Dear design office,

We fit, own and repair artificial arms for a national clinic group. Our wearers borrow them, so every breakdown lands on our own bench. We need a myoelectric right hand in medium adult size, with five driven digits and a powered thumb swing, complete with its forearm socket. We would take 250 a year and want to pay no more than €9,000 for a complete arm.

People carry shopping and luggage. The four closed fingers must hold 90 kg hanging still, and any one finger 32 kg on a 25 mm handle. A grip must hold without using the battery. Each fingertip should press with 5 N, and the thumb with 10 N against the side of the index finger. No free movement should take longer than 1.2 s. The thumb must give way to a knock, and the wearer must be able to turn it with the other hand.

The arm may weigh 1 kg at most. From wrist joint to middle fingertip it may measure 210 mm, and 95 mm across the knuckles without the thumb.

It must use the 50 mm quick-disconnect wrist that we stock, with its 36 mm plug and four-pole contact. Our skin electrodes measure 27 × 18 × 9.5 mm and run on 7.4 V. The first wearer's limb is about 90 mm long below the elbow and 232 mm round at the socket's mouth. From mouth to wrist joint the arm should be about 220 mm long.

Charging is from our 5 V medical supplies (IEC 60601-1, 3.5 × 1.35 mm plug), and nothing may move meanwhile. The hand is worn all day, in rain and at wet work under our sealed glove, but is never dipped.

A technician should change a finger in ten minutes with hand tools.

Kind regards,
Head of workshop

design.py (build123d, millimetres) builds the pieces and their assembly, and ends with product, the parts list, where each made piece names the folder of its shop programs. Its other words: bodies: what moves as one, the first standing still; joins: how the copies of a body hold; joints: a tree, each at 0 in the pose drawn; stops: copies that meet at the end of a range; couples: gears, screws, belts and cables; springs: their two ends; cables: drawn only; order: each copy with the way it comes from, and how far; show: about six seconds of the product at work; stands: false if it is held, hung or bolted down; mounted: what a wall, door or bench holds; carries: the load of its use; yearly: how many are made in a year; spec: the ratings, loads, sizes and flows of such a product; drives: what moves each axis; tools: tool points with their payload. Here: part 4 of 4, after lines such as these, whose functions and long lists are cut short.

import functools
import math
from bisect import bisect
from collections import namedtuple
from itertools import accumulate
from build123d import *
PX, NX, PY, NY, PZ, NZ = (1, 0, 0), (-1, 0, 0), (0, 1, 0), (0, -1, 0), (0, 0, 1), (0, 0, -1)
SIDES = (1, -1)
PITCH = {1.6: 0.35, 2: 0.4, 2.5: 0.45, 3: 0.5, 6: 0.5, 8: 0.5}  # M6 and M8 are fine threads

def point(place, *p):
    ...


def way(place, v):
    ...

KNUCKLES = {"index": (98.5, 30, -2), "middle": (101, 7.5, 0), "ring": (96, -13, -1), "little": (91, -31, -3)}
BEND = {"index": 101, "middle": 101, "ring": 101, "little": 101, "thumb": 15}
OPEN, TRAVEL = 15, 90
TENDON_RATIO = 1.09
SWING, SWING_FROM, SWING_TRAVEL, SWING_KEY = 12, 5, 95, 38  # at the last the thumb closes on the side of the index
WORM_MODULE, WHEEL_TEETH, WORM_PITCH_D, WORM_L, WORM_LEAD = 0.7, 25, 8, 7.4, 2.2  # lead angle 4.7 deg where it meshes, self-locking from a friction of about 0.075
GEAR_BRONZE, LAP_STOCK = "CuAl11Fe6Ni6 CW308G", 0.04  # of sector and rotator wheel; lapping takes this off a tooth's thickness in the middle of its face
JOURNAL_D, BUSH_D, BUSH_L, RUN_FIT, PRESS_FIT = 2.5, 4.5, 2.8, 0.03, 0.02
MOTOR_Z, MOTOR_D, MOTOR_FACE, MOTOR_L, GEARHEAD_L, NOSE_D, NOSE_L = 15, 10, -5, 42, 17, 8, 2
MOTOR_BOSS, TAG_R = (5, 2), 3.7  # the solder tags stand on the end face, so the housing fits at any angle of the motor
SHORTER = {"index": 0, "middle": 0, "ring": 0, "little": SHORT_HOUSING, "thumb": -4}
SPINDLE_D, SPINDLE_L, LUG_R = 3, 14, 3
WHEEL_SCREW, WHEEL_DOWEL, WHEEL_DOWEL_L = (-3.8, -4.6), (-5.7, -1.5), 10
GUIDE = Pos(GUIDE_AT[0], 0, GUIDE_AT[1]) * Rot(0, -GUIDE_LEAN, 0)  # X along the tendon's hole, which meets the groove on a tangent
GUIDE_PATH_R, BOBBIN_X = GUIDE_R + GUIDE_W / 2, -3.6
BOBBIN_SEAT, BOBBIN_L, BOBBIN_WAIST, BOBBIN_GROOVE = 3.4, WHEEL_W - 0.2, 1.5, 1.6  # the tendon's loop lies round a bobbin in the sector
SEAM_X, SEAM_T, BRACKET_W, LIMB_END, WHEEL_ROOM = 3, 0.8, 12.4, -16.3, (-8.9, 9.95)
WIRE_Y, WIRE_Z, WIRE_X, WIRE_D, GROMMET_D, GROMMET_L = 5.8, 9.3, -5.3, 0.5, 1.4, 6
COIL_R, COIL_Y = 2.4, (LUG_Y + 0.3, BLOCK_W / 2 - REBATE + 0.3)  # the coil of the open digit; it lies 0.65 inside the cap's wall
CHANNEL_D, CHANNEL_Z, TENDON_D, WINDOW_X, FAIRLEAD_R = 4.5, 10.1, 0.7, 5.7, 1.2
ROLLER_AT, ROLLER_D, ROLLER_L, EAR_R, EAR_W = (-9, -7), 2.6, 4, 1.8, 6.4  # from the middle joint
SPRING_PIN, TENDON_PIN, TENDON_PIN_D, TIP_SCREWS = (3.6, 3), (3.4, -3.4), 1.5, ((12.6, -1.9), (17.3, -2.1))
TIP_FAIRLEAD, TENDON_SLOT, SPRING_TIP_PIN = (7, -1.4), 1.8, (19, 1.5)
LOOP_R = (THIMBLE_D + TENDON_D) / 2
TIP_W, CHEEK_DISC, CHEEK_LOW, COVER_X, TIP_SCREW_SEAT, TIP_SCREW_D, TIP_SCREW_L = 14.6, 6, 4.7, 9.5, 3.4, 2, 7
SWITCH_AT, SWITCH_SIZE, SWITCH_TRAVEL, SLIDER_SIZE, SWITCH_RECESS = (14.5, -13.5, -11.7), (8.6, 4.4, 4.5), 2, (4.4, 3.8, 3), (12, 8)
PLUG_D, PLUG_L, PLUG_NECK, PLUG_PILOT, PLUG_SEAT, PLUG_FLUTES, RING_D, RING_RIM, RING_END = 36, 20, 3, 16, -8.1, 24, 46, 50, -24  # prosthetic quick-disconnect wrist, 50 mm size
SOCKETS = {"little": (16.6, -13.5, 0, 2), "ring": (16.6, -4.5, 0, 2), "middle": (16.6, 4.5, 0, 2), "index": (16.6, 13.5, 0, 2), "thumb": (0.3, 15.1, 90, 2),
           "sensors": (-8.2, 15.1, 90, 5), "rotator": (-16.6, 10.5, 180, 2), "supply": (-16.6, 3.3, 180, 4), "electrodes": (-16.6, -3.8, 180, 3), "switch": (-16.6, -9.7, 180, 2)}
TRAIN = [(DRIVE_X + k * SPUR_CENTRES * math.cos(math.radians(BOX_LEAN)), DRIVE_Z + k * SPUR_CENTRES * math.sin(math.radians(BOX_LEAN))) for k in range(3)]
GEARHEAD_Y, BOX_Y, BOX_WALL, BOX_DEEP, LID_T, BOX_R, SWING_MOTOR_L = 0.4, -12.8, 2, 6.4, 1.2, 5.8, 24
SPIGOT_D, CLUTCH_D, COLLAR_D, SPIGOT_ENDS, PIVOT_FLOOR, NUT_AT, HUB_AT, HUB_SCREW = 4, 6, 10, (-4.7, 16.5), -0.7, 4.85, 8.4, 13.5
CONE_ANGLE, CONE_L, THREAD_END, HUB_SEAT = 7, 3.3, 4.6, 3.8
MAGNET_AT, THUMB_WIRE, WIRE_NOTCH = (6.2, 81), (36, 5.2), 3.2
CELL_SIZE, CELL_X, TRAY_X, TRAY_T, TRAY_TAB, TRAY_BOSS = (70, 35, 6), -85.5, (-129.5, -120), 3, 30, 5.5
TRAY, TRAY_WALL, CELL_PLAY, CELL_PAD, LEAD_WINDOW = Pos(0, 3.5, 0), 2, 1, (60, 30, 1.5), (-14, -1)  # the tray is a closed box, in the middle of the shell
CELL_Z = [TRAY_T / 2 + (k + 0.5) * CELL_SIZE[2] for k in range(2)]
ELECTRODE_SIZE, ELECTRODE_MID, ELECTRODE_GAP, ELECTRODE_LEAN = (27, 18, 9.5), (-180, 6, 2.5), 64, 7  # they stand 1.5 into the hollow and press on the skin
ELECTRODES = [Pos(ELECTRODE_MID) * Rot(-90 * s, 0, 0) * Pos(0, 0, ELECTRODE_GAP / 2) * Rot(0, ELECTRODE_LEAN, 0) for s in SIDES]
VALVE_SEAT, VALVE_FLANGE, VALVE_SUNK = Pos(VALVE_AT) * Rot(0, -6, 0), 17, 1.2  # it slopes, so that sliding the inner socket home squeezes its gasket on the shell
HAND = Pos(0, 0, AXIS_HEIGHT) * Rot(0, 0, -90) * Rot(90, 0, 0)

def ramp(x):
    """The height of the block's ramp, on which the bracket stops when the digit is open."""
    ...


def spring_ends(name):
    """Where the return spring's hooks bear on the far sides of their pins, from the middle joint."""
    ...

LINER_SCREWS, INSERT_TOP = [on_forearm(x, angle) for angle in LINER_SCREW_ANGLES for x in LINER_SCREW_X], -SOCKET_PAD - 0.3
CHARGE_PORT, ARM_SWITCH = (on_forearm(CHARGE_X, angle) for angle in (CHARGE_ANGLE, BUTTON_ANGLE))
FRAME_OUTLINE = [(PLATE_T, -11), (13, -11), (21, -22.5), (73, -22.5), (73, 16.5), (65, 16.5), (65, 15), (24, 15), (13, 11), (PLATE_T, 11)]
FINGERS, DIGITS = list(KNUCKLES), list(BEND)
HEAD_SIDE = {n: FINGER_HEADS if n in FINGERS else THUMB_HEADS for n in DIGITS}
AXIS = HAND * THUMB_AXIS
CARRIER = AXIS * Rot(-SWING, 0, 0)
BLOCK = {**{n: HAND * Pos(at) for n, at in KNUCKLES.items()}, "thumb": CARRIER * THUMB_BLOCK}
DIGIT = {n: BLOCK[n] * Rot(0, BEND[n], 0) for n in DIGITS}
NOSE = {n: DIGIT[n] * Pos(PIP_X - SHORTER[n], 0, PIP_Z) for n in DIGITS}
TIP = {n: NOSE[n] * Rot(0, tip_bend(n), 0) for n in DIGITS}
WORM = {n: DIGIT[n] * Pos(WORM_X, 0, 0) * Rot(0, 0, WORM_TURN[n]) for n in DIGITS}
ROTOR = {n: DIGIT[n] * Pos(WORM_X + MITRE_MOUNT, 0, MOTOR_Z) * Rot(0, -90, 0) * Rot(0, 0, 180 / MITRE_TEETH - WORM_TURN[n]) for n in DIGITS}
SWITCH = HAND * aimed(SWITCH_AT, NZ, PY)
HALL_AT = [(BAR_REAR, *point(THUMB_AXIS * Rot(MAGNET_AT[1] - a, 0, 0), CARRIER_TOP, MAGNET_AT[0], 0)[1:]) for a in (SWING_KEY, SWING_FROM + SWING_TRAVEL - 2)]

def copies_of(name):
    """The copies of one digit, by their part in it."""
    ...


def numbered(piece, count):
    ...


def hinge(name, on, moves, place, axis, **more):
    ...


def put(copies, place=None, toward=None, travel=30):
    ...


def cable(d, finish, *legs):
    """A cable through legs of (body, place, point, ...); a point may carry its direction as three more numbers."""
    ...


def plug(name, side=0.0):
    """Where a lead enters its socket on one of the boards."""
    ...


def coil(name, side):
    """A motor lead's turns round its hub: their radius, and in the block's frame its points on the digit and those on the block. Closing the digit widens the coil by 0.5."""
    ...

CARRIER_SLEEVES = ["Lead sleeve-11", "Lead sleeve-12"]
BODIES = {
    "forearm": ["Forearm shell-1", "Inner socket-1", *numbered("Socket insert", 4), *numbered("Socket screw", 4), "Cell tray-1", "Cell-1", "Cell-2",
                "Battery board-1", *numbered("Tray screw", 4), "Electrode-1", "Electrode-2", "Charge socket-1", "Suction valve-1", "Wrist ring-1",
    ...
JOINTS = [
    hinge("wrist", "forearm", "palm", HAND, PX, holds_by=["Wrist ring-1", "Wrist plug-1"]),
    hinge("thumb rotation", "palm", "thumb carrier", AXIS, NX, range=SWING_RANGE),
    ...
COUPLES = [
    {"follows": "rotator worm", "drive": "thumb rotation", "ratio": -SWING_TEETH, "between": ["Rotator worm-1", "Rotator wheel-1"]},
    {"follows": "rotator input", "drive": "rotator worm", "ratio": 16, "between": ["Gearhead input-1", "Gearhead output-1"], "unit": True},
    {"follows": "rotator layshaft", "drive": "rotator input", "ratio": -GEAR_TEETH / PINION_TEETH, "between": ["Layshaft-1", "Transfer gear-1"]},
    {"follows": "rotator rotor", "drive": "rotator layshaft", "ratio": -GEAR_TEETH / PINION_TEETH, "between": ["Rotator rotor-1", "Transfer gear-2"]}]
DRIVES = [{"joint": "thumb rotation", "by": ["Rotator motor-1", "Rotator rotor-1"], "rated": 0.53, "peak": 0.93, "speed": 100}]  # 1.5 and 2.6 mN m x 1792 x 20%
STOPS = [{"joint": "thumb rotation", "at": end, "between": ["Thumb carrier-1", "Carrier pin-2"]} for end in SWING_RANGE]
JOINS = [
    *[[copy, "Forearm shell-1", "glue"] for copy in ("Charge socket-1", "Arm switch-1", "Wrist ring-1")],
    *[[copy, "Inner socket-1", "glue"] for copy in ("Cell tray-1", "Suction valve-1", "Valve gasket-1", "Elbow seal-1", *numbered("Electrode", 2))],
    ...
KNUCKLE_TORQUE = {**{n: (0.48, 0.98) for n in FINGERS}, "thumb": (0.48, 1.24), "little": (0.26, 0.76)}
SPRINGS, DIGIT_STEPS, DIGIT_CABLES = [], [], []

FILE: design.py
for n in DIGITS:
    c, at, finger, heads = copies_of(n), DIGIT[n], n in FINGERS, (0, HEAD_SIDE[n], 0)
    base, first, last = "palm" if finger else "thumb carrier", f"{n} segment", f"{n} tip" if finger else f"{n} segment"
    BODIES[base] += [c["block"], c["sector"], c["screw"], c["dowel"]]
    BODIES[first] = [c["housing"], c["bracket"], c["spindle"], c["motor"], c["cap"], *c["bushes"], *c["washers"], *c["screws"], *c["sleeves"]]
    BODIES[f"{n} worm"], BODIES[f"{n} rotor"] = [c["worm"], c["mitres"][0]], [c["shaft"], c["mitres"][1]]
    BODIES.setdefault(last, []).extend([c["core"], c["cover"], *c["tip screws"]])
    stroke = [OPEN - BEND[n], OPEN + TRAVEL - BEND[n]]
    JOINTS += [hinge(f"{n} knuckle", base, first, at, PY, range=stroke), hinge(f"{n} worm", first, f"{n} worm", WORM[n], PZ), hinge(f"{n} rotor", first, f"{n} rotor", ROTOR[n], PZ)]
    STOPS += [{"joint": f"{n} knuckle", "at": stroke[0], "between": [c["bracket"], c["block"]]},
              {"joint": f"{n} knuckle", "at": stroke[1], "between": [c["housing"], c["sector"]]}]
    COUPLES += [{"follows": f"{n} worm", "drive": f"{n} knuckle", "ratio": WHEEL_TEETH, "between": [c["worm"], c["sector"]]},
                {"follows": f"{n} rotor", "drive": f"{n} worm", "ratio": -1, "between": c["mitres"][::-1]}]
    rated, peak = KNUCKLE_TORQUE[n]
    DRIVES += [{"joint": f"{n} knuckle", "by": [c["motor"], c["shaft"]], "rated": rated, "peak": peak, "speed": 112}]  # running free; 81 at the rated torque
    JOINS += [*[[copy, c["bracket"], "press"] for copy in c["bushes"]],  # with retaining compound, as their seats are slotted
              *[[copy, c["bracket"], "glue"] for copy in c["sleeves"]], [c["spindle"], c["bracket"], "press"], [c["cap"], c["spindle"], "snap"],
              [c["dowel"], c["block"], "glue"], [c["mitres"][0], c["worm"], "glue"], [c["mitres"][1], c["shaft"], "glue"], [c["cover"], c["core"], "glue"]]
    steps = [
        put(c["bracket"]), put(f"@{n} worm", at, NX, 15), *[put(copy, at, (0, 0, s), 20) for copy, s in zip(c["bushes"], SIDES)], put(c["mitres"][0], at, PZ, 16),
        put(f"@{n} motor", at, PX, 18), put(c["sleeves"], at, PX, 8), {"put": [f"@{n} sector" if finger else c["sector"]], "path": [way(at, (2, 0, 0)), way(at, (0, 0, -20))]},
        put(c["housing"], at, PX, 40), put(c["screws"], at, PX, 12), put(c["spindle"], at, PY, 18),  # with the far hub on the anvil
        put(c["cap"], at, NX, 25),  # once the leads are wound on their hubs
        put(c["block"], at, NZ, 16), put(c["dowel"], at, PY, 16), put(c["screw"], at, heads, 14)]
    if finger:
        steps += [put(c["roller"], at, NZ, 8), put([c["axle"], c["anchor"]], at, PY, 12), put(c["core"], TIP[n], PX, 20), put([c["pin"], c["cross"]], at, PY, 16),
                  put(c["thimble"], TIP[n], PZ, 10), put(c["tip screws"][0], at, heads, 10), put(c["spring"], TIP[n], PZ, 10), put(c["hook"], at, PY, 10),
                  put(c["cover"], TIP[n], PX), put(c["tip screws"][1], at, heads, 10)]
        BODIES[first] += [c["pin"], c["roller"], c["axle"], c["anchor"], c["spring"]]  # the roller turns freely on its pin
        BODIES[last] += [c["cross"], c["hook"], c["thimble"]]
        BODIES[base] += [c["bobbin"]]
        # The tendon's bight is drawn in by its hole and out at the side, laid round the bobbin and pushed back with it; the bracket's lugs shut it in.
        DIGIT_STEPS += [{"group": f"{n} sector", "steps": [put(c["sector"]), put(c["bobbin"], at, PY, 6)]}]
        JOINS += [[c["axle"], c["housing"], "press"], [c["bobbin"], c["sector"], "glue"], *[[c[pin], c["core"], "glue"] for pin in ("cross", "hook")],
                  *[[c[pin], c["housing"], "glue"] for pin in ("pin", "anchor")]]  # these two go in dry, and a wicking grade is dosed from the spring's slot
        JOINTS += [hinge(f"{n} middle joint", first, last, NOSE[n], PY, range=[TENDON_RATIO * a for a in stroke])]
        # The tendon's 10 mm of stroke give this ratio within 3 degrees; it only pulls, so a push can fold the tip further
        COUPLES += [{"follows": f"{n} middle joint", "drive": f"{n} knuckle", "ratio": TENDON_RATIO, "cable": True}]
        SPRINGS += [{"copy": c["spring"], "from": [first, point(NOSE[n], *spring_ends(n)[0])], "to": [last, point(NOSE[n], *spring_ends(n)[1])]}]
        # The two strands of one endless loop of braided polyethylene cord, spliced and stitched to length on a jig and stretched before it is fitted; they pass on the palm side of the cross pin
        bight, wound = (BOBBIN_WAIST + TENDON_D) / 2, [BLOCK[n] * GUIDE * Rot(0, BEND[n] * k / 2, 0) for k in range(3)]
        DIGIT_CABLES += [cable(TENDON_D, "light grey fabric",
                               (base, wound[0] * Pos(BOBBIN_X, 0, GUIDE_PATH_R), (-bight, 0, 0, 0, 0, s), (0, 0, s * bight, *PX), (BOBBIN_SEAT / 2, y / 2, y, 1, 0, -0.3 * s)),
                               *[(base, place, (0, y, GUIDE_PATH_R - 0.2, *PX)) for place in wound],
                               (first, at, (WINDOW_X + FAIRLEAD_R, y, 8.3, *PX)), (first, NOSE[n], (ROLLER_AT[0], y, ROLLER_AT[1] + 1.5, *PX)),
                               (last, TIP[n], (TIP_FAIRLEAD[0] - 0.4, y, -2.6, *PZ), (TIP_FAIRLEAD[0] + FAIRLEAD_R, y, -1, *PX)),
                               (last, TIP[n] * Pos(TIP_SCREWS[0][0], 0, TIP_SCREWS[0][1]), (-0.7 * LOOP_R, 0, 0.7 * s * LOOP_R, 1, 0, s), (0, 0, s * LOOP_R, *PX), (LOOP_R, 0, 0, 0, 0, -s)))
                         for s in SIDES for y in [s * TENDON_D / 2]]
    else:
        steps += [put(c["core"], TIP[n], PX, 20), put(c["cover"], TIP[n], PX), put([*numbered("Thumb joint screw", 2), *c["tip screws"]], at, heads, 16)]
        BODIES[first] += numbered("Thumb joint screw", 2)
    DIGIT_STEPS += [
        {"group": f"{n} worm", "steps": [put(c["worm"]), *[put(copy, at, (0, 0, s), 12) for copy, s in zip(c["washers"], SIDES)]]},  # washers picked for 0.1 of end play
        {"group": f"{n} motor", "steps": [put([c["motor"], c["shaft"]]), put(c["mitres"][1], at, NX, 6)]},
        {"group": n, "steps": steps}]
    for s, colour in zip(SIDES, ("red", "black")):
        side, (radius, turning, fixed) = s * COIL_Y[1], coil(n, s)
        tag = MOTOR_FACE + MOTOR_L - max(SHORTER[n], 0) - 0.8  # the leads are soldered on once the motor is tight, with half a turn to spare round its boss
        lead = [(first, at, (tag, s * TAG_R, MOTOR_Z - 0.2, *NZ), (tag, s * 1.5, 11.2, -0.2, -0.6 * s, -1), (tag - 2.5, s * 1.25, WIRE_Z + 0.2, *NX),
                 (6.4, s * 1.25, WIRE_Z + 0.1, *NX), (4.9, s * 3.5, WIRE_Z, -0.2, s, 0), (SEAM_X + 0.3, s * WIRE_Y, WIRE_Z, *NX), (WIRE_X + 2.3, s * WIRE_Y, WIRE_Z, *NX),
                 (WIRE_X, s * WIRE_Y, WIRE_Z - 2.3, *NZ), (WIRE_X, s * (WIRE_Y - 0.35), radius + 2.1, *NZ), (WIRE_X + 2.1, s * (COIL_Y[0] + 0.1), radius - 0.2, *PX)),
                (first, BLOCK[n], *turning), (base, BLOCK[n], *fixed, (WHEEL_SCREW[0], side, -2.2, *NX), (-6, side, -2.3, *NX), (-7.8, side, -3.8, -0.5, 0, -1), *[(x, side, ramp(x) - 0.5, -1, 0, 0.27) for x in (-11, -19)])]
        if finger:
            (x, y, _), end = KNUCKLES[n], plug(n, s * 0.6)
            rise = FRAME_OUTLINE[3][1] - 3 + s if n == "little" else (y + side + end[1]) / 2  # clear of the frame's edge
            lead += [(base, BLOCK[n], (-21.8, side, 1, *PZ)),
                     (base, HAND, (x - 21.6, y + s * 6.3, 8), (min(x - 21.4, 76), rise, 15.3), (67, end[1], 17, *NX), end)]
        else:
            lead += [(base, CARRIER, *[(THUMB_WIRE[0], y, -s * THUMB_WIRE[1], *NY) for y in (-3.3, -10.3)]),
                     ("palm", HAND, (41, 3.6 - 0.7 * s, 6 - 5 * s), (34, 5, 9.5, -1, 0.5, 0.3), (31 - 0.6 * s, 14, 11, *PY), (35, 22 + 0.5 * s, 14, 1, 0.2, 0.4), plug(n, -s * 0.6))]
        DIGIT_CABLES += [cable(WIRE_D, f"{colour} plastic", *lead)]

ORDER = [
    *DIGIT_STEPS,
    {"group": "clutch", "steps": [put("Spigot-1"), *[put(copy, AXIS, PX, 16) for copy in ("Rotator wheel-1", "Disc spring-1", "Clutch nut-1")]]},
    {"group": "carrier", "steps": [put("Thumb carrier-1"), put(["Bush-11", "Magnet-1"], AXIS, PX, 6), put("@thumb", BLOCK["thumb"], PX, 32),
                                   put("Thumb block screw-1", BLOCK["thumb"], NX, 16), *[put(copy, CARRIER, (0, 0, s), 8) for copy, s in zip(CARRIER_SLEEVES, SIDES)]]},
    {"group": "transfer box", "steps": [
        put("Transfer box-1"), put(numbered("Lid dowel", 2), HAND, NY, 6), put(["Gearhead-1", "Gearhead input-1", "Gearhead output-1"], HAND, PY, 10), put(["Rotator motor-1", "Rotator rotor-1"], HAND, PY, 10),
        put("@layshaft", HAND, NY, 10), put("Transfer gear-1", HAND, NY, 6), put("Transfer lid-1", HAND, NY, 6), put(numbered("Lid screw", 2), HAND, NY, 6),
        put("Shaft sleeve-1", HAND, PY, 6)]},
    {"group": "platform", "steps": [
        put("Thumb platform-1"), put("Spigot bush-1", AXIS, PX, 14), put("Rotator bush-2", HAND, PY, 20), put("Rotator worm-1", HAND, PY, 24),
        put("Rotator bush-1", HAND, PY, 8), put("Circlip-1", HAND, PY, 6), put("@clutch", AXIS, PX, 16),
        put("Rotator cover-1", AXIS, PX, 20), put("Rotator cover screw-1", HAND, NX, 12)]},
    {"group": "palm cover", "steps": [put("Palm cover-1"), put(["Switch body-1", "Switch lever-1"], HAND, PZ, 12), put("Switch slider-1", HAND, NZ, 6)]},
    {"group": "hand", "steps": [
        put("Wrist plate-1"), put(numbered("Plate dowel", 2), HAND, PX, 6), put("@platform", HAND, PX, 10), put("Platform screw-1", HAND, NX, 10),
        put("@carrier", AXIS, PX, 30), put("Hub screw-1", CARRIER, NZ, 12), put("Thumb cover-1", CARRIER, NY, 40), put("Thumb cover screw-1", CARRIER, NY, 8),
        {"put": ["Palm frame-1"], "path": [way(HAND, (5, 0, 0)), way(HAND, (0, -40, 0))]},
        put("@transfer box", HAND, NY, 36), put(numbered("Box dowel", 2), HAND, NX, 6), put("Box screw-1", HAND, NX, 8),
        put(["Wrist plug-1", "Wrist ring-1"], HAND, NX, 8), put(numbered("Wrist screw", 4), HAND, NX, 34),
        put("@bar", HAND, PX, 20), put(numbered("Bar screw", 3), HAND, PZ, 16), put(numbered("Carrier pin", 2), AXIS, PX, 24),
        put("Control board-1", HAND, PZ, 6), put(numbered("Board screw", 2), HAND, PZ, 6),
        *[put(f"@{n}", HAND, PX, 16) for n in FINGERS],
        put(numbered("Block clamp", 4), HAND, NZ, 6), put(numbered("Digit screw", 4), HAND, NZ, 14),
        put("@palm cover", HAND, NZ, 16), put("Palm screw-1", HAND, NZ, 10),
        put("Back shell-1", HAND, PZ, 40), put(["Short shell screw-1", *numbered("Shell screw", 2)], HAND, PZ, 22)]},
    {"group": "battery", "steps": [put("Cell tray-1"), put("Battery board-1", HAND, NZ, 6), put(numbered("Tray screw", 4), HAND, NZ, 8), put("Cell-1", HAND, PZ, 16), put("Cell-2", HAND, PZ, 16),
                                   put("Cell pad-1", HAND, PZ, 6), put("Cell cover-1", HAND, PZ, 6), put(numbered("Cell cover screw", 3), HAND, PZ, 8)]},
    {"group": "liner", "steps": [put("Inner socket-1"), put("Elbow seal-1", HAND, PX, 110), *[put(copy, HAND * at, PZ, 10) for copy, at in zip(numbered("Electrode", 2), ELECTRODES)],
                                 *[put(copy, HAND * at, PZ, 8) for copy, at in zip(numbered("Socket insert", 4), LINER_SCREWS)],
                                 put("Suction valve-1", HAND * VALVE_SEAT, NZ, 14), put("Valve gasket-1", HAND * VALVE_SEAT, NZ, 8), put("@battery", HAND, PX, 10)]},
    # The leads of wrist ring, charge socket and arm switch reach out of the elbow; they are plugged into the battery board there, and fold under it as it goes in.
    put("Forearm shell-1"), put("Charge socket-1", HAND * CHARGE_PORT, PZ, 20), put(["Arm switch-1", "Arm button-1"], HAND * ARM_SWITCH, PZ, 20), put("@liner", HAND, NX, 170),
    *[put(copy, HAND * at, PZ, 10) for copy, at in zip(numbered("Screw seal", 4), LINER_SCREWS)],
    *[put(copy, HAND * at, PZ, 10) for copy, at in zip(numbered("Socket screw", 4), LINER_SCREWS)],  # they free the inner socket with its cells and the electrodes' gain dials
    put("@hand", HAND, PX, 30)]
ORDER[:0] = [{"group": "layshaft", "steps": [put("Layshaft-1"), put("Transfer gear-2", HAND, PY, 6)]},
             {"group": "bar", "steps": [put("Knuckle bar-1"), put(numbered("End switch", 2), HAND, NX, 5)]}]

MADE = {
    ("aluminium 7075-T6", "aluminium"): ["Knuckle block", "Thumb block", "Block clamp", "Worm bracket", "Wrist plate", "Palm frame", "Knuckle bar", "Thumb platform", "Thumb carrier"],
    ("aluminium 7075-T6", "#2a292b anodised"): ["Motor housing", "Short motor housing", "Thumb housing"],
    # The bushes are hard CuSn8. Sector and wheel are cut from the gear bronze named below
    ("phosphor bronze", "bronze"): ["Worm sector", "Bush", "Rotator wheel", "Rotator bush"],
    ("stainless steel 420", "steel"): ["Worm", "Mitre gear", "Rotator worm", "Spigot"],
    ("stainless steel 303", "steel"): ["Layshaft", "Tendon thimble", "Tendon bobbin"],
    ("brass C360", "brass"): ["Transfer gear", "Transfer box", "Shaft sleeve"],
    ("brass C260", "brass"): ["Transfer lid"],
    ("acetal (POM)", "white plastic"): ["Tendon roller"],
    ("stainless steel 304", "steel"): ["Return spring"],
    ("PA12", "#303236 paint"): ["Back shell", "Palm cover", "Thumb cover", "Rotator cover"],
    ("PA12", "#1e1d1e paint"): ["Knuckle cap"],
    ("PA12", "#2a292b plastic"): ["Tip core", "Short tip core", "Thumb tip core", "Switch slider", "Cell tray", "Cell cover"],
    ("PA12", "#f3cba8 paint"): ["Forearm shell", "Inner socket"],
    ("rubber NBR", "black rubber"): ["Tip cover", "Short tip cover", "Thumb tip cover"],
    ("FR4", "green plastic"): ["Control board", "Battery board"]}
# Stainless screws are A4-80 and black ones 12.9. Metal threads, the motors' noses and the clutch nut included, have thread locker;
#   screws that pass through plastic have a dry nylon patch instead.
# Worms, wheels, mitre gears, journals, thrust faces, the clutch's cone and the transfer box are packed with MoS2 lithium grease.
STANDARD = {
    "Wrist screw": "ISO4762 M3x16", "Bar screw": "ISO4762 M3x10", "Platform screw": "ISO10642 M3x8", "Socket screw": "ISO7380 M4x10", "Tray screw": "TAPPING 2.2x6.5",
    "Lid screw": "ISO7045 M1.6x4", "Box screw": "ISO10642 M2x6", "Board screw": "ISO7045 M2x4", "Digit screw": "ISO7380 M3x12", "Thumb block screw": "ISO7380 M3x10",
    "Thumb cover screw": "ISO7045 M2x5", "Rotator cover screw": "TAPPING 2.2x6.5", "Cell cover screw": "TAPPING 2.2x6.5",
    "Palm screw": "ISO7380 M3x8", "Short shell screw": "ISO7380 M2.5x8", "Shell screw": "ISO7380 M2.5x16", "Plate dowel": "ISO2338 2x6",
    "Joint pin": "ISO2338 2x14", "Anchor pin": "ISO2338 1x6",
    "Spring pin": "ISO2338 1x6", "Lid dowel": "ISO2338 2x4", "Box dowel": "ISO2338 2x4", "Thrust washer": "ISO7089 M2.5", "Clutch nut": "ISO4035 M6x0.5"}
BLACK_SCREWS = {"Housing screw": "ISO4762 M2x8", "Hub screw": "ISO4762 M2x8", "Thumb joint screw": "ISO4762 M2x12"}
HARD_PIN = "hardened dowel pin {} m6 x {}, steel, ISO 8734"
GEARMOTOR = "coreless DC gearmotor 10 x 42 mm, 7.4 V 4 W, motor 30000 rpm free, 1.5 mN m lasting, 2.16 mN m/A, 2.1 ohm, 30 uH, planetary gearbox 64:1"
SHORT_GEARMOTOR = "coreless DC gearmotor 10 x 34 mm, 7.4 V 2 W, motor 30000 rpm free, 0.8 mN m lasting, 2.16 mN m/A, 4.2 ohm, 40 uH, planetary gearbox 64:1"
ROTATOR_MOTOR = "coreless DC motor 10 x 24 mm, 7.4 V 4 W, 30000 rpm free, 1.5 mN m lasting, 2.16 mN m/A, 2.1 ohm, 30 uH, with pinion m0.3 z14"
PLANETARY, SLIDE_SWITCH = "planetary gearbox 10 mm, 16:1, input shaft with one flat, output shaft with two", "miniature on-off slide switch, 30 V 0.3 A, with solder tags"
PUSH_SWITCH = "latching push switch 8 mm, IP67, 24 V 0.1 A, with red and green ring LED and potted leads"
COUPLING = "prosthetic quick-disconnect wrist, 50 mm, with ball lock, rotation detent and 4-pole coaxial slip ring, 8 A"


def bought(name, material, finish, grams, **more):
    return {"bought": name, "material": material, "finish": finish, "grams": grams, **more}


def thread(d, start, end):
    return [{"male": True, "d": d, "pitch": PITCH[d], "from": start, "to": end}]


MOTOR_NOSE, SMALL_NOSE = thread(NOSE_D, [MOTOR_FACE, 0, MOTOR_Z], [MOTOR_FACE - NOSE_L, 0, MOTOR_Z]), thread(6, [0, 0, 0], [0, 0, -BOX_WALL])
PIECES = {
    **{name: {"folder": name.lower().replace(" ", "_"), "material": material, "finish": finish} for (material, finish), names in MADE.items() for name in names},
    "Index tip cover": {"folder": "tip_cover", "material": "rubber NBR", "finish": "#cfc8bd plastic"},  # conductive, for touchscreens
    **{name: {"bought": size, "finish": "stainless steel"} for name, size in STANDARD.items()},
    **{name: {"bought": size, "finish": "blackened steel"} for name, size in BLACK_SCREWS.items()},
    "Sector screw": {"bought": "ISO4762 M2x12", "finish": "zinc steel"},  # 12.9, zinc flake: it and the sector's dowel take 2 kN each from 32 kg on a finger
    "Magnet": {"bought": "MAGNET 2x1", "finish": "nickel"},
    "Socket insert": {"bought": "INSERT M4x6", "finish": "brass"},

    "Lead sleeve": bought("silicone grommet sleeve 0.6 x 1.4 x 6", "silicone", "black rubber", 0.01),
    "Tip screw": bought("thread-forming pan head screw for plastics 2 x 7, hardened, zinc-plated", "hardened steel", "zinc steel", 0.2,
                        threads=[{"male": True, "d": TIP_SCREW_D, "pitch": -0.89, "from": [0, 0, 0], "to": [0, 0, -TIP_SCREW_L]}]),
    **{name: bought(HARD_PIN.format(d, long), "hardened steel, 60 HRC", "ground steel", grams)
       for name, d, long, grams in (("Spindle", SPINDLE_D, SPINDLE_L, 0.78), ("Carrier pin", JOURNAL_D, 10, 0.38), ("Cross pin", TENDON_PIN_D, 14, 0.19), ("Sector dowel", 2, WHEEL_DOWEL_L, 0.25))},
    "Roller pin": bought("coiled spring pin 1 x 6, stainless, ISO 8750", "stainless spring steel", "stainless steel", 0.03),
    "Spigot bush": bought("sintered bronze bush 4 x 8 x 4", "sintered bronze SINT-A50, oil-soaked", "bronze", 1),
    "Disc spring": bought("disc spring DIN 2093 A, 12.5 x 6.2 x 0.7, 660 N", "spring steel 51CrV4", "blackened steel", 0.51, flexible=True),
    "Circlip": bought("bore circlip DIN 472 8 x 0.8, groove 8.4 x 0.9", "spring steel", "blackened steel", 0.14, flexible=True),
    "Gearmotor": bought(GEARMOTOR, "steel", "steel", 17, threads=MOTOR_NOSE),
    "Gearmotor shaft": bought(GEARMOTOR, "steel", "steel", 0.3),
    "Short gearmotor": bought(SHORT_GEARMOTOR, "steel", "steel", 14, threads=MOTOR_NOSE),
    "Short gearmotor shaft": bought(SHORT_GEARMOTOR, "steel", "steel", 0.3),
    "Rotator motor": bought(ROTATOR_MOTOR, "steel", "steel", 9.5, threads=SMALL_NOSE),
    "Rotator rotor": bought(ROTATOR_MOTOR, "steel", "steel", 0.4),
    "Gearhead": bought(PLANETARY, "steel", "steel", 6.7, threads=SMALL_NOSE),
    "Gearhead input": bought(PLANETARY, "steel", "steel", 0.3),
    "Gearhead output": bought(PLANETARY, "steel", "steel", 0.3),
    "Wrist plug": bought(COUPLING, "steel and aluminium", "aluminium", 75),
    "Wrist ring": bought(COUPLING, "aluminium", "aluminium", 45),
    "End switch": bought("Hall-effect end switch, 3.3 V, 2.8 x 2.8 x 1.5, with three-core lead", "epoxy", "black plastic", 0.05),
    "Switch body": bought(SLIDE_SWITCH, "zinc steel", "zinc steel", 0.37),
    "Switch lever": bought(SLIDE_SWITCH, "pom", "black plastic", 0.04),
    "Cell": bought("lithium polymer pouch cell 603570, 3.7 V, 1300 mAh, 5 A, with protection board and thermistor", "lithium polymer", "aluminium", 30),
    "Electrode": bought("myoelectric skin electrode 27 x 18 x 9.5, 7.4 V, adjustable gain", "plastic", "grey plastic", 4.5),
    "Charge socket": bought("DC barrel socket 3.5 x 1.35, bond-in, 1 A, for a 5 V medical supply to IEC 60601-1", "plastic", "#f3cba8 plastic", 1),
    "Arm switch": bought(PUSH_SWITCH, "plastic", "#f3cba8 plastic", 1.5),
    "Arm button": bought(PUSH_SWITCH, "plastic", "white plastic", 0.1),
    "Valve gasket": bought("closed-cell EPDM foam washer 18 x 26 x 3, self-adhesive", "foam", "black rubber", 0.15),
    "Elbow seal": bought("closed-cell EPDM foam cord 2 mm, 280 long, glued end to end", "foam", "black rubber", 0.4),
    "Screw seal": bought("bonded sealing washer for M4, 4.1 x 7.2 x 1, stainless steel with rubber lip", "stainless steel 304", "stainless steel", 0.2),
    "Cell pad": bought("soft polyurethane foam pad 60 x 30 x 1.5, self-adhesive", "foam", "black rubber", 0.4),
    "Suction valve": bought("prosthetic one-way suction valve, 12 mm, bond-in", "plastic", "#f3cba8 plastic", 3)}
for name in ("Worm sector", "Rotator wheel"):
    PIECES[name]["grade"] = GEAR_BRONZE
PIECES["Spigot"]["threads"] = thread(CLUTCH_D, [0, 0, HUB_AT - 0.6], [0, 0, THREAD_END])

product = {
    "name": "Myoelectric five-digit hand on its forearm socket",
    "yearly": 250,  # right hands of this size and version
    "pieces": PIECES,
    "bodies": BODIES,
    "joins": JOINS,
    "joints": JOINTS,
    "stops": STOPS,
    "couples": COUPLES,
    "drives": DRIVES,
    "springs": SPRINGS,
    "tools": [{"on": copies_of(n)["cover"], "at": point(TIP[n], 30, 0, -5), "payload_kg": 0.5} for n in DIGITS],  # estimated, as half of a tip's stall force
    # Rails: 7.4 V, 5 A from the two cells in series, through the battery board's 5 A fuse and main MOSFET, the wrist lead and the coaxial plug to the control
    #   board's supply socket, its own fuse and a MOSFET that the slide switch turns off, which stops every drive; 7.4 V, 2 mA to the electrodes from
    #   behind the main MOSFET, which the arm switch turns off; 3.3 V, 30 mA from the control board's regulator for processor, radio and end switches.
    # Charging: 5 V, 1 A from the charge socket, through a fuse and a diode that leaves its pin dead, to a BQ25887. It charges at 0.5 A to 8.4 V,
    #   balances the cells, watches their thermistors and shuts out a supply of 6.2 to 20 V. A supply in the socket turns the main MOSFET off, and with it
    #   hand and electrodes. The arm switch's ring is amber while it charges and green when the pack is full, and it blinks at a fault.
    # Motors, each on one half of a DRV8411 (4 A), by a red and a black lead of high-flex wire (0.025 strands) with a keyed plug: little and ring on U2,
    #   middle and index on U3, thumb and rotator on U4. The processor pulses them at 100 kHz with slow decay, so the current in a coreless winding never
    #   dies, and limits its mean to 1.47 A for a finger, 1.16 A for the little one, 1.85 A for the thumb and 1.28 A for the rotator. The bridges' own
    #   choppers act only at a fault, at 2.9 A. All five digits stalled take 4.4 A from the cells. A stall is cut off in 0.3 s.
    #   Fresh grease may unlock a worm, so each digit's still needs a spring brake, which isn't drawn yet; the shunts, read through RC filters, stand in for encoders.
    # Inputs: two electrodes, by three-core leads, the battery board and the coaxial plug; two Hall switches, by three-core leads, where the
    #   thumb stands for the key grip and fully opposed; the slide switch, by two leads; the battery's voltage: under 7 V a buzzer warns, and under 6.6 V the hand only opens.
    "cables": [
        *DIGIT_CABLES,
        *[cable(WIRE_D, f"{colour} plastic", ("palm", HAND, (TRAIN[2][0], BOX_Y + SWING_MOTOR_L, TRAIN[2][1] + 2 * s, *PY), (19, 15 - s, 11.5, -0.4, 0, 1), (17 - 0.6 * s, 11.5, 16, 0, -1, 0.4), plug("rotator", 0.6 * s)))
          for s, colour in zip(SIDES, ("red", "black"))],
        *[cable(d, f"{colour} plastic", ("palm", HAND, (2, 0.7 * y - 0.2, -3.2, *PX), (11.5, 0.7 * y - 0.2, -3.2, *PX), (15.8, 0.75 * y, 1, *PZ), (15.8, 0.75 * y, 12, *PZ), end))
          for socket, d, colours in (("supply", 0.8, ("red", "red", "black", "black")), ("electrodes", WIRE_D, ("yellow", "blue")))
          for k, colour in enumerate(colours) for end in [plug(socket, 1.2 * k - 0.6 * (SOCKETS[socket][3] - 1))] for y in end[1:2]],
        *[cable(WIRE_D, "white plastic", ("palm", SWITCH, (x, 0, -2.4, *NZ)),
                ("palm", HAND, (17, SWITCH_AT[1] + x, -6.5, 1, 0, 0.3), (19.6, SWITCH_AT[1] + 0.3 * x, -4.6, 0.3, 0.5, 1),
                 (18.8, -11, -3 - 0.3 * x, -0.7, 1, 0.3), (15.8, -8 + 0.3 * x, 1, *PZ), (15.8, -8 + 0.3 * x, 13, *PZ), plug("switch", -0.6 - 0.6 * x)))
          for x in (0, -2)],
        *[cable(0.7, "grey plastic", ("palm", HAND, (x - 0.7, y, z + 1.4, *PZ), (x - 1.9, y + 0.7, z + 4.5, -0.4, 0, 1), (58, y, 11.5, -1, 0, 0.3), (43, 22.5, 13.5 - 0.5 * s, *NX), plug("sensors", -s)))
          for (x, y, z), s in zip(HALL_AT, SIDES)],
        *[cable(1.3, f"{colour} plastic", ("forearm", HAND, (front, end[1], z, *PX), (front + (z - end[2]) / 2, end[1], (z + end[2]) / 2, *NZ), (front, *end[1:]), end))
          for k, (colour, z) in enumerate(zip(("white", "white", "black", "red", "black", "red"), (CELL_Z[0],) * 4 + (CELL_Z[1],) * 2))  # the thermistors' pair, then each cell's
          for front, end in [(CELL_X + CELL_SIZE[0] / 2, plug("cells", 5 - 2 * k))]],
        # The wrist lead, 210 long: 0.14 mm2 for the two signals, and 0.5 mm2 each way for the supply, which loses 0.07 V at 5 A
        *[cable(d, f"{colour} plastic", ("forearm", HAND, (RING_END - 4, y, 0, *NX), (-39 + 0.5 * y, 8 + 0.85 * y, -5.5, -1, 0.8, -0.8), (-60, 17 + y, -17, *NX), (-106, 17 + y, -17, *NX),
                                         (-114 - y, 9, -17, *NY), (-106, 1 - y, -17, *PX), (-62, -3 - y, -16.5, *PX), (-53 + y, 5, -13, 0, 1, 0.5), (-62, *end[1:]), end))
          for y, d, colour in ((3, 1, "yellow"), (1, 1, "blue"), (-1, 1.5, "black"), (-3, 1.5, "red")) for end in [plug("wrist", -y)]],
        *[cable(1, f"{colour} plastic", ("forearm", HAND * CHARGE_PORT, (0, -2.5 * s, -14.5, *NZ)),
                ("forearm", HAND * Pos(0, -0.5 * s, 0.5 * s), (-43, 2.6, -8.7, -1, 0.4 * s, 0), (-48, 2.6, -15, -0.3, 0, -1), (-62, 4, -23.5, *NX), (-106, 5, -24.5, *NX), (-110.5, 9.5, -24.5, *PY), (-106, 14, -24, *PX),
                 (-65, 14, -22.5, *PX), (-58, 20, -19.8, 0, 1, 0.6), (-65, 25, -14, *NX), (-93, 25.5, -9.5, *NX)), ("forearm", HAND, plug("charge", 0.6 * s)))  # 200 long
          for s, colour in zip(SIDES, ("black", "red"))],  # red runs from the charge socket's centre pin, its plus, to pole 1 of the plug
        # The arm switch's leads, 200 long: two cores for its contact and three for its ring
        *[cable(1.4, f"{colour} plastic", ("forearm", HAND * Pos(0, 0, 0.8 * s), (*(Vector(point(ARM_SWITCH, 0, 0, -8)) - Vector(3.8, 0, 0)), *NX), (-64, -2, -22.5, *NX), (-105, -1, -23.5, *NX),
                                           (-111.5, -7, -22.5, 0, -1, 0.2), (-105, -13, -21.5, *PX), (-60, -11, -20.3, *PX)),
                ("forearm", HAND, (-53.5 - 0.8 * s, -14, -15.2, 0, -0.55, 1), (-60, -17, -10 - 0.8 * s, *NX), (-92, -19 - 0.8 * s, -9.8 - 0.3 * s, *NX), plug("panel", 1.2 * s)))
          for s, colour in zip(SIDES, ("black", "grey"))],
        *[cable(1, "grey plastic", ("forearm", HAND * at, (ELECTRODE_SIZE[0] / 2, 0, 7.5, *PX)), ("forearm", HAND, (-140, 6 + 35 * s, 0, 1, -0.2 * s, -0.1), (-113, TRAY.position.Y + 24 * s, -8.5, *PX), plug(socket)))
          for at, s, socket in zip(ELECTRODES, SIDES, ("open", "close"))]],
    "order": ORDER,
    "show": [
        {"move": {f"{n} knuckle": OPEN - BEND[n] for n in FINGERS}, "seconds": 1},
        {"move": {"wrist": -70, "thumb rotation": 62}, "seconds": 1},
        {"move": {"index knuckle": -50, "middle knuckle": -50, "thumb knuckle": 16}, "seconds": 0.8},
        {"move": {"ring knuckle": 0, "little knuckle": 0}, "seconds": 0.8},
        {"move": {"index knuckle": -80, "middle knuckle": -80, "thumb knuckle": 0}, "seconds": 0.4},
        {"move": {"index knuckle": 0, "middle knuckle": 0, "thumb rotation": SWING_KEY - SWING}, "seconds": 0.8},
        {"move": {"thumb knuckle": 78.5}, "seconds": 0.9},  # key grip: the thumb's pad on the side of the index
        {"move": {"wrist": 0, "thumb knuckle": 0}, "seconds": 0.9},
        {"move": {"thumb rotation": 0}, "seconds": 0.4}],
    "carries": [{"on": [copies_of(n)["housing"] for n in FINGERS], "newtons": 883, "way": way(HAND, PX)}],  # 90 kg hang in the closed fingers
    "stands": False,
    "mounted": ["Inner socket-1"],  # the wearer's arm holds it
    "spec": {"grams": 890, "volts": 7.4,
             "loads": [{"on": "Motor housing-1", "newtons": 314, "way": way(HAND, PX), "at": point(DIGIT["index"], 20, 0, 7)}]},  # 32 kg on one finger, by a 25 mm handle
}
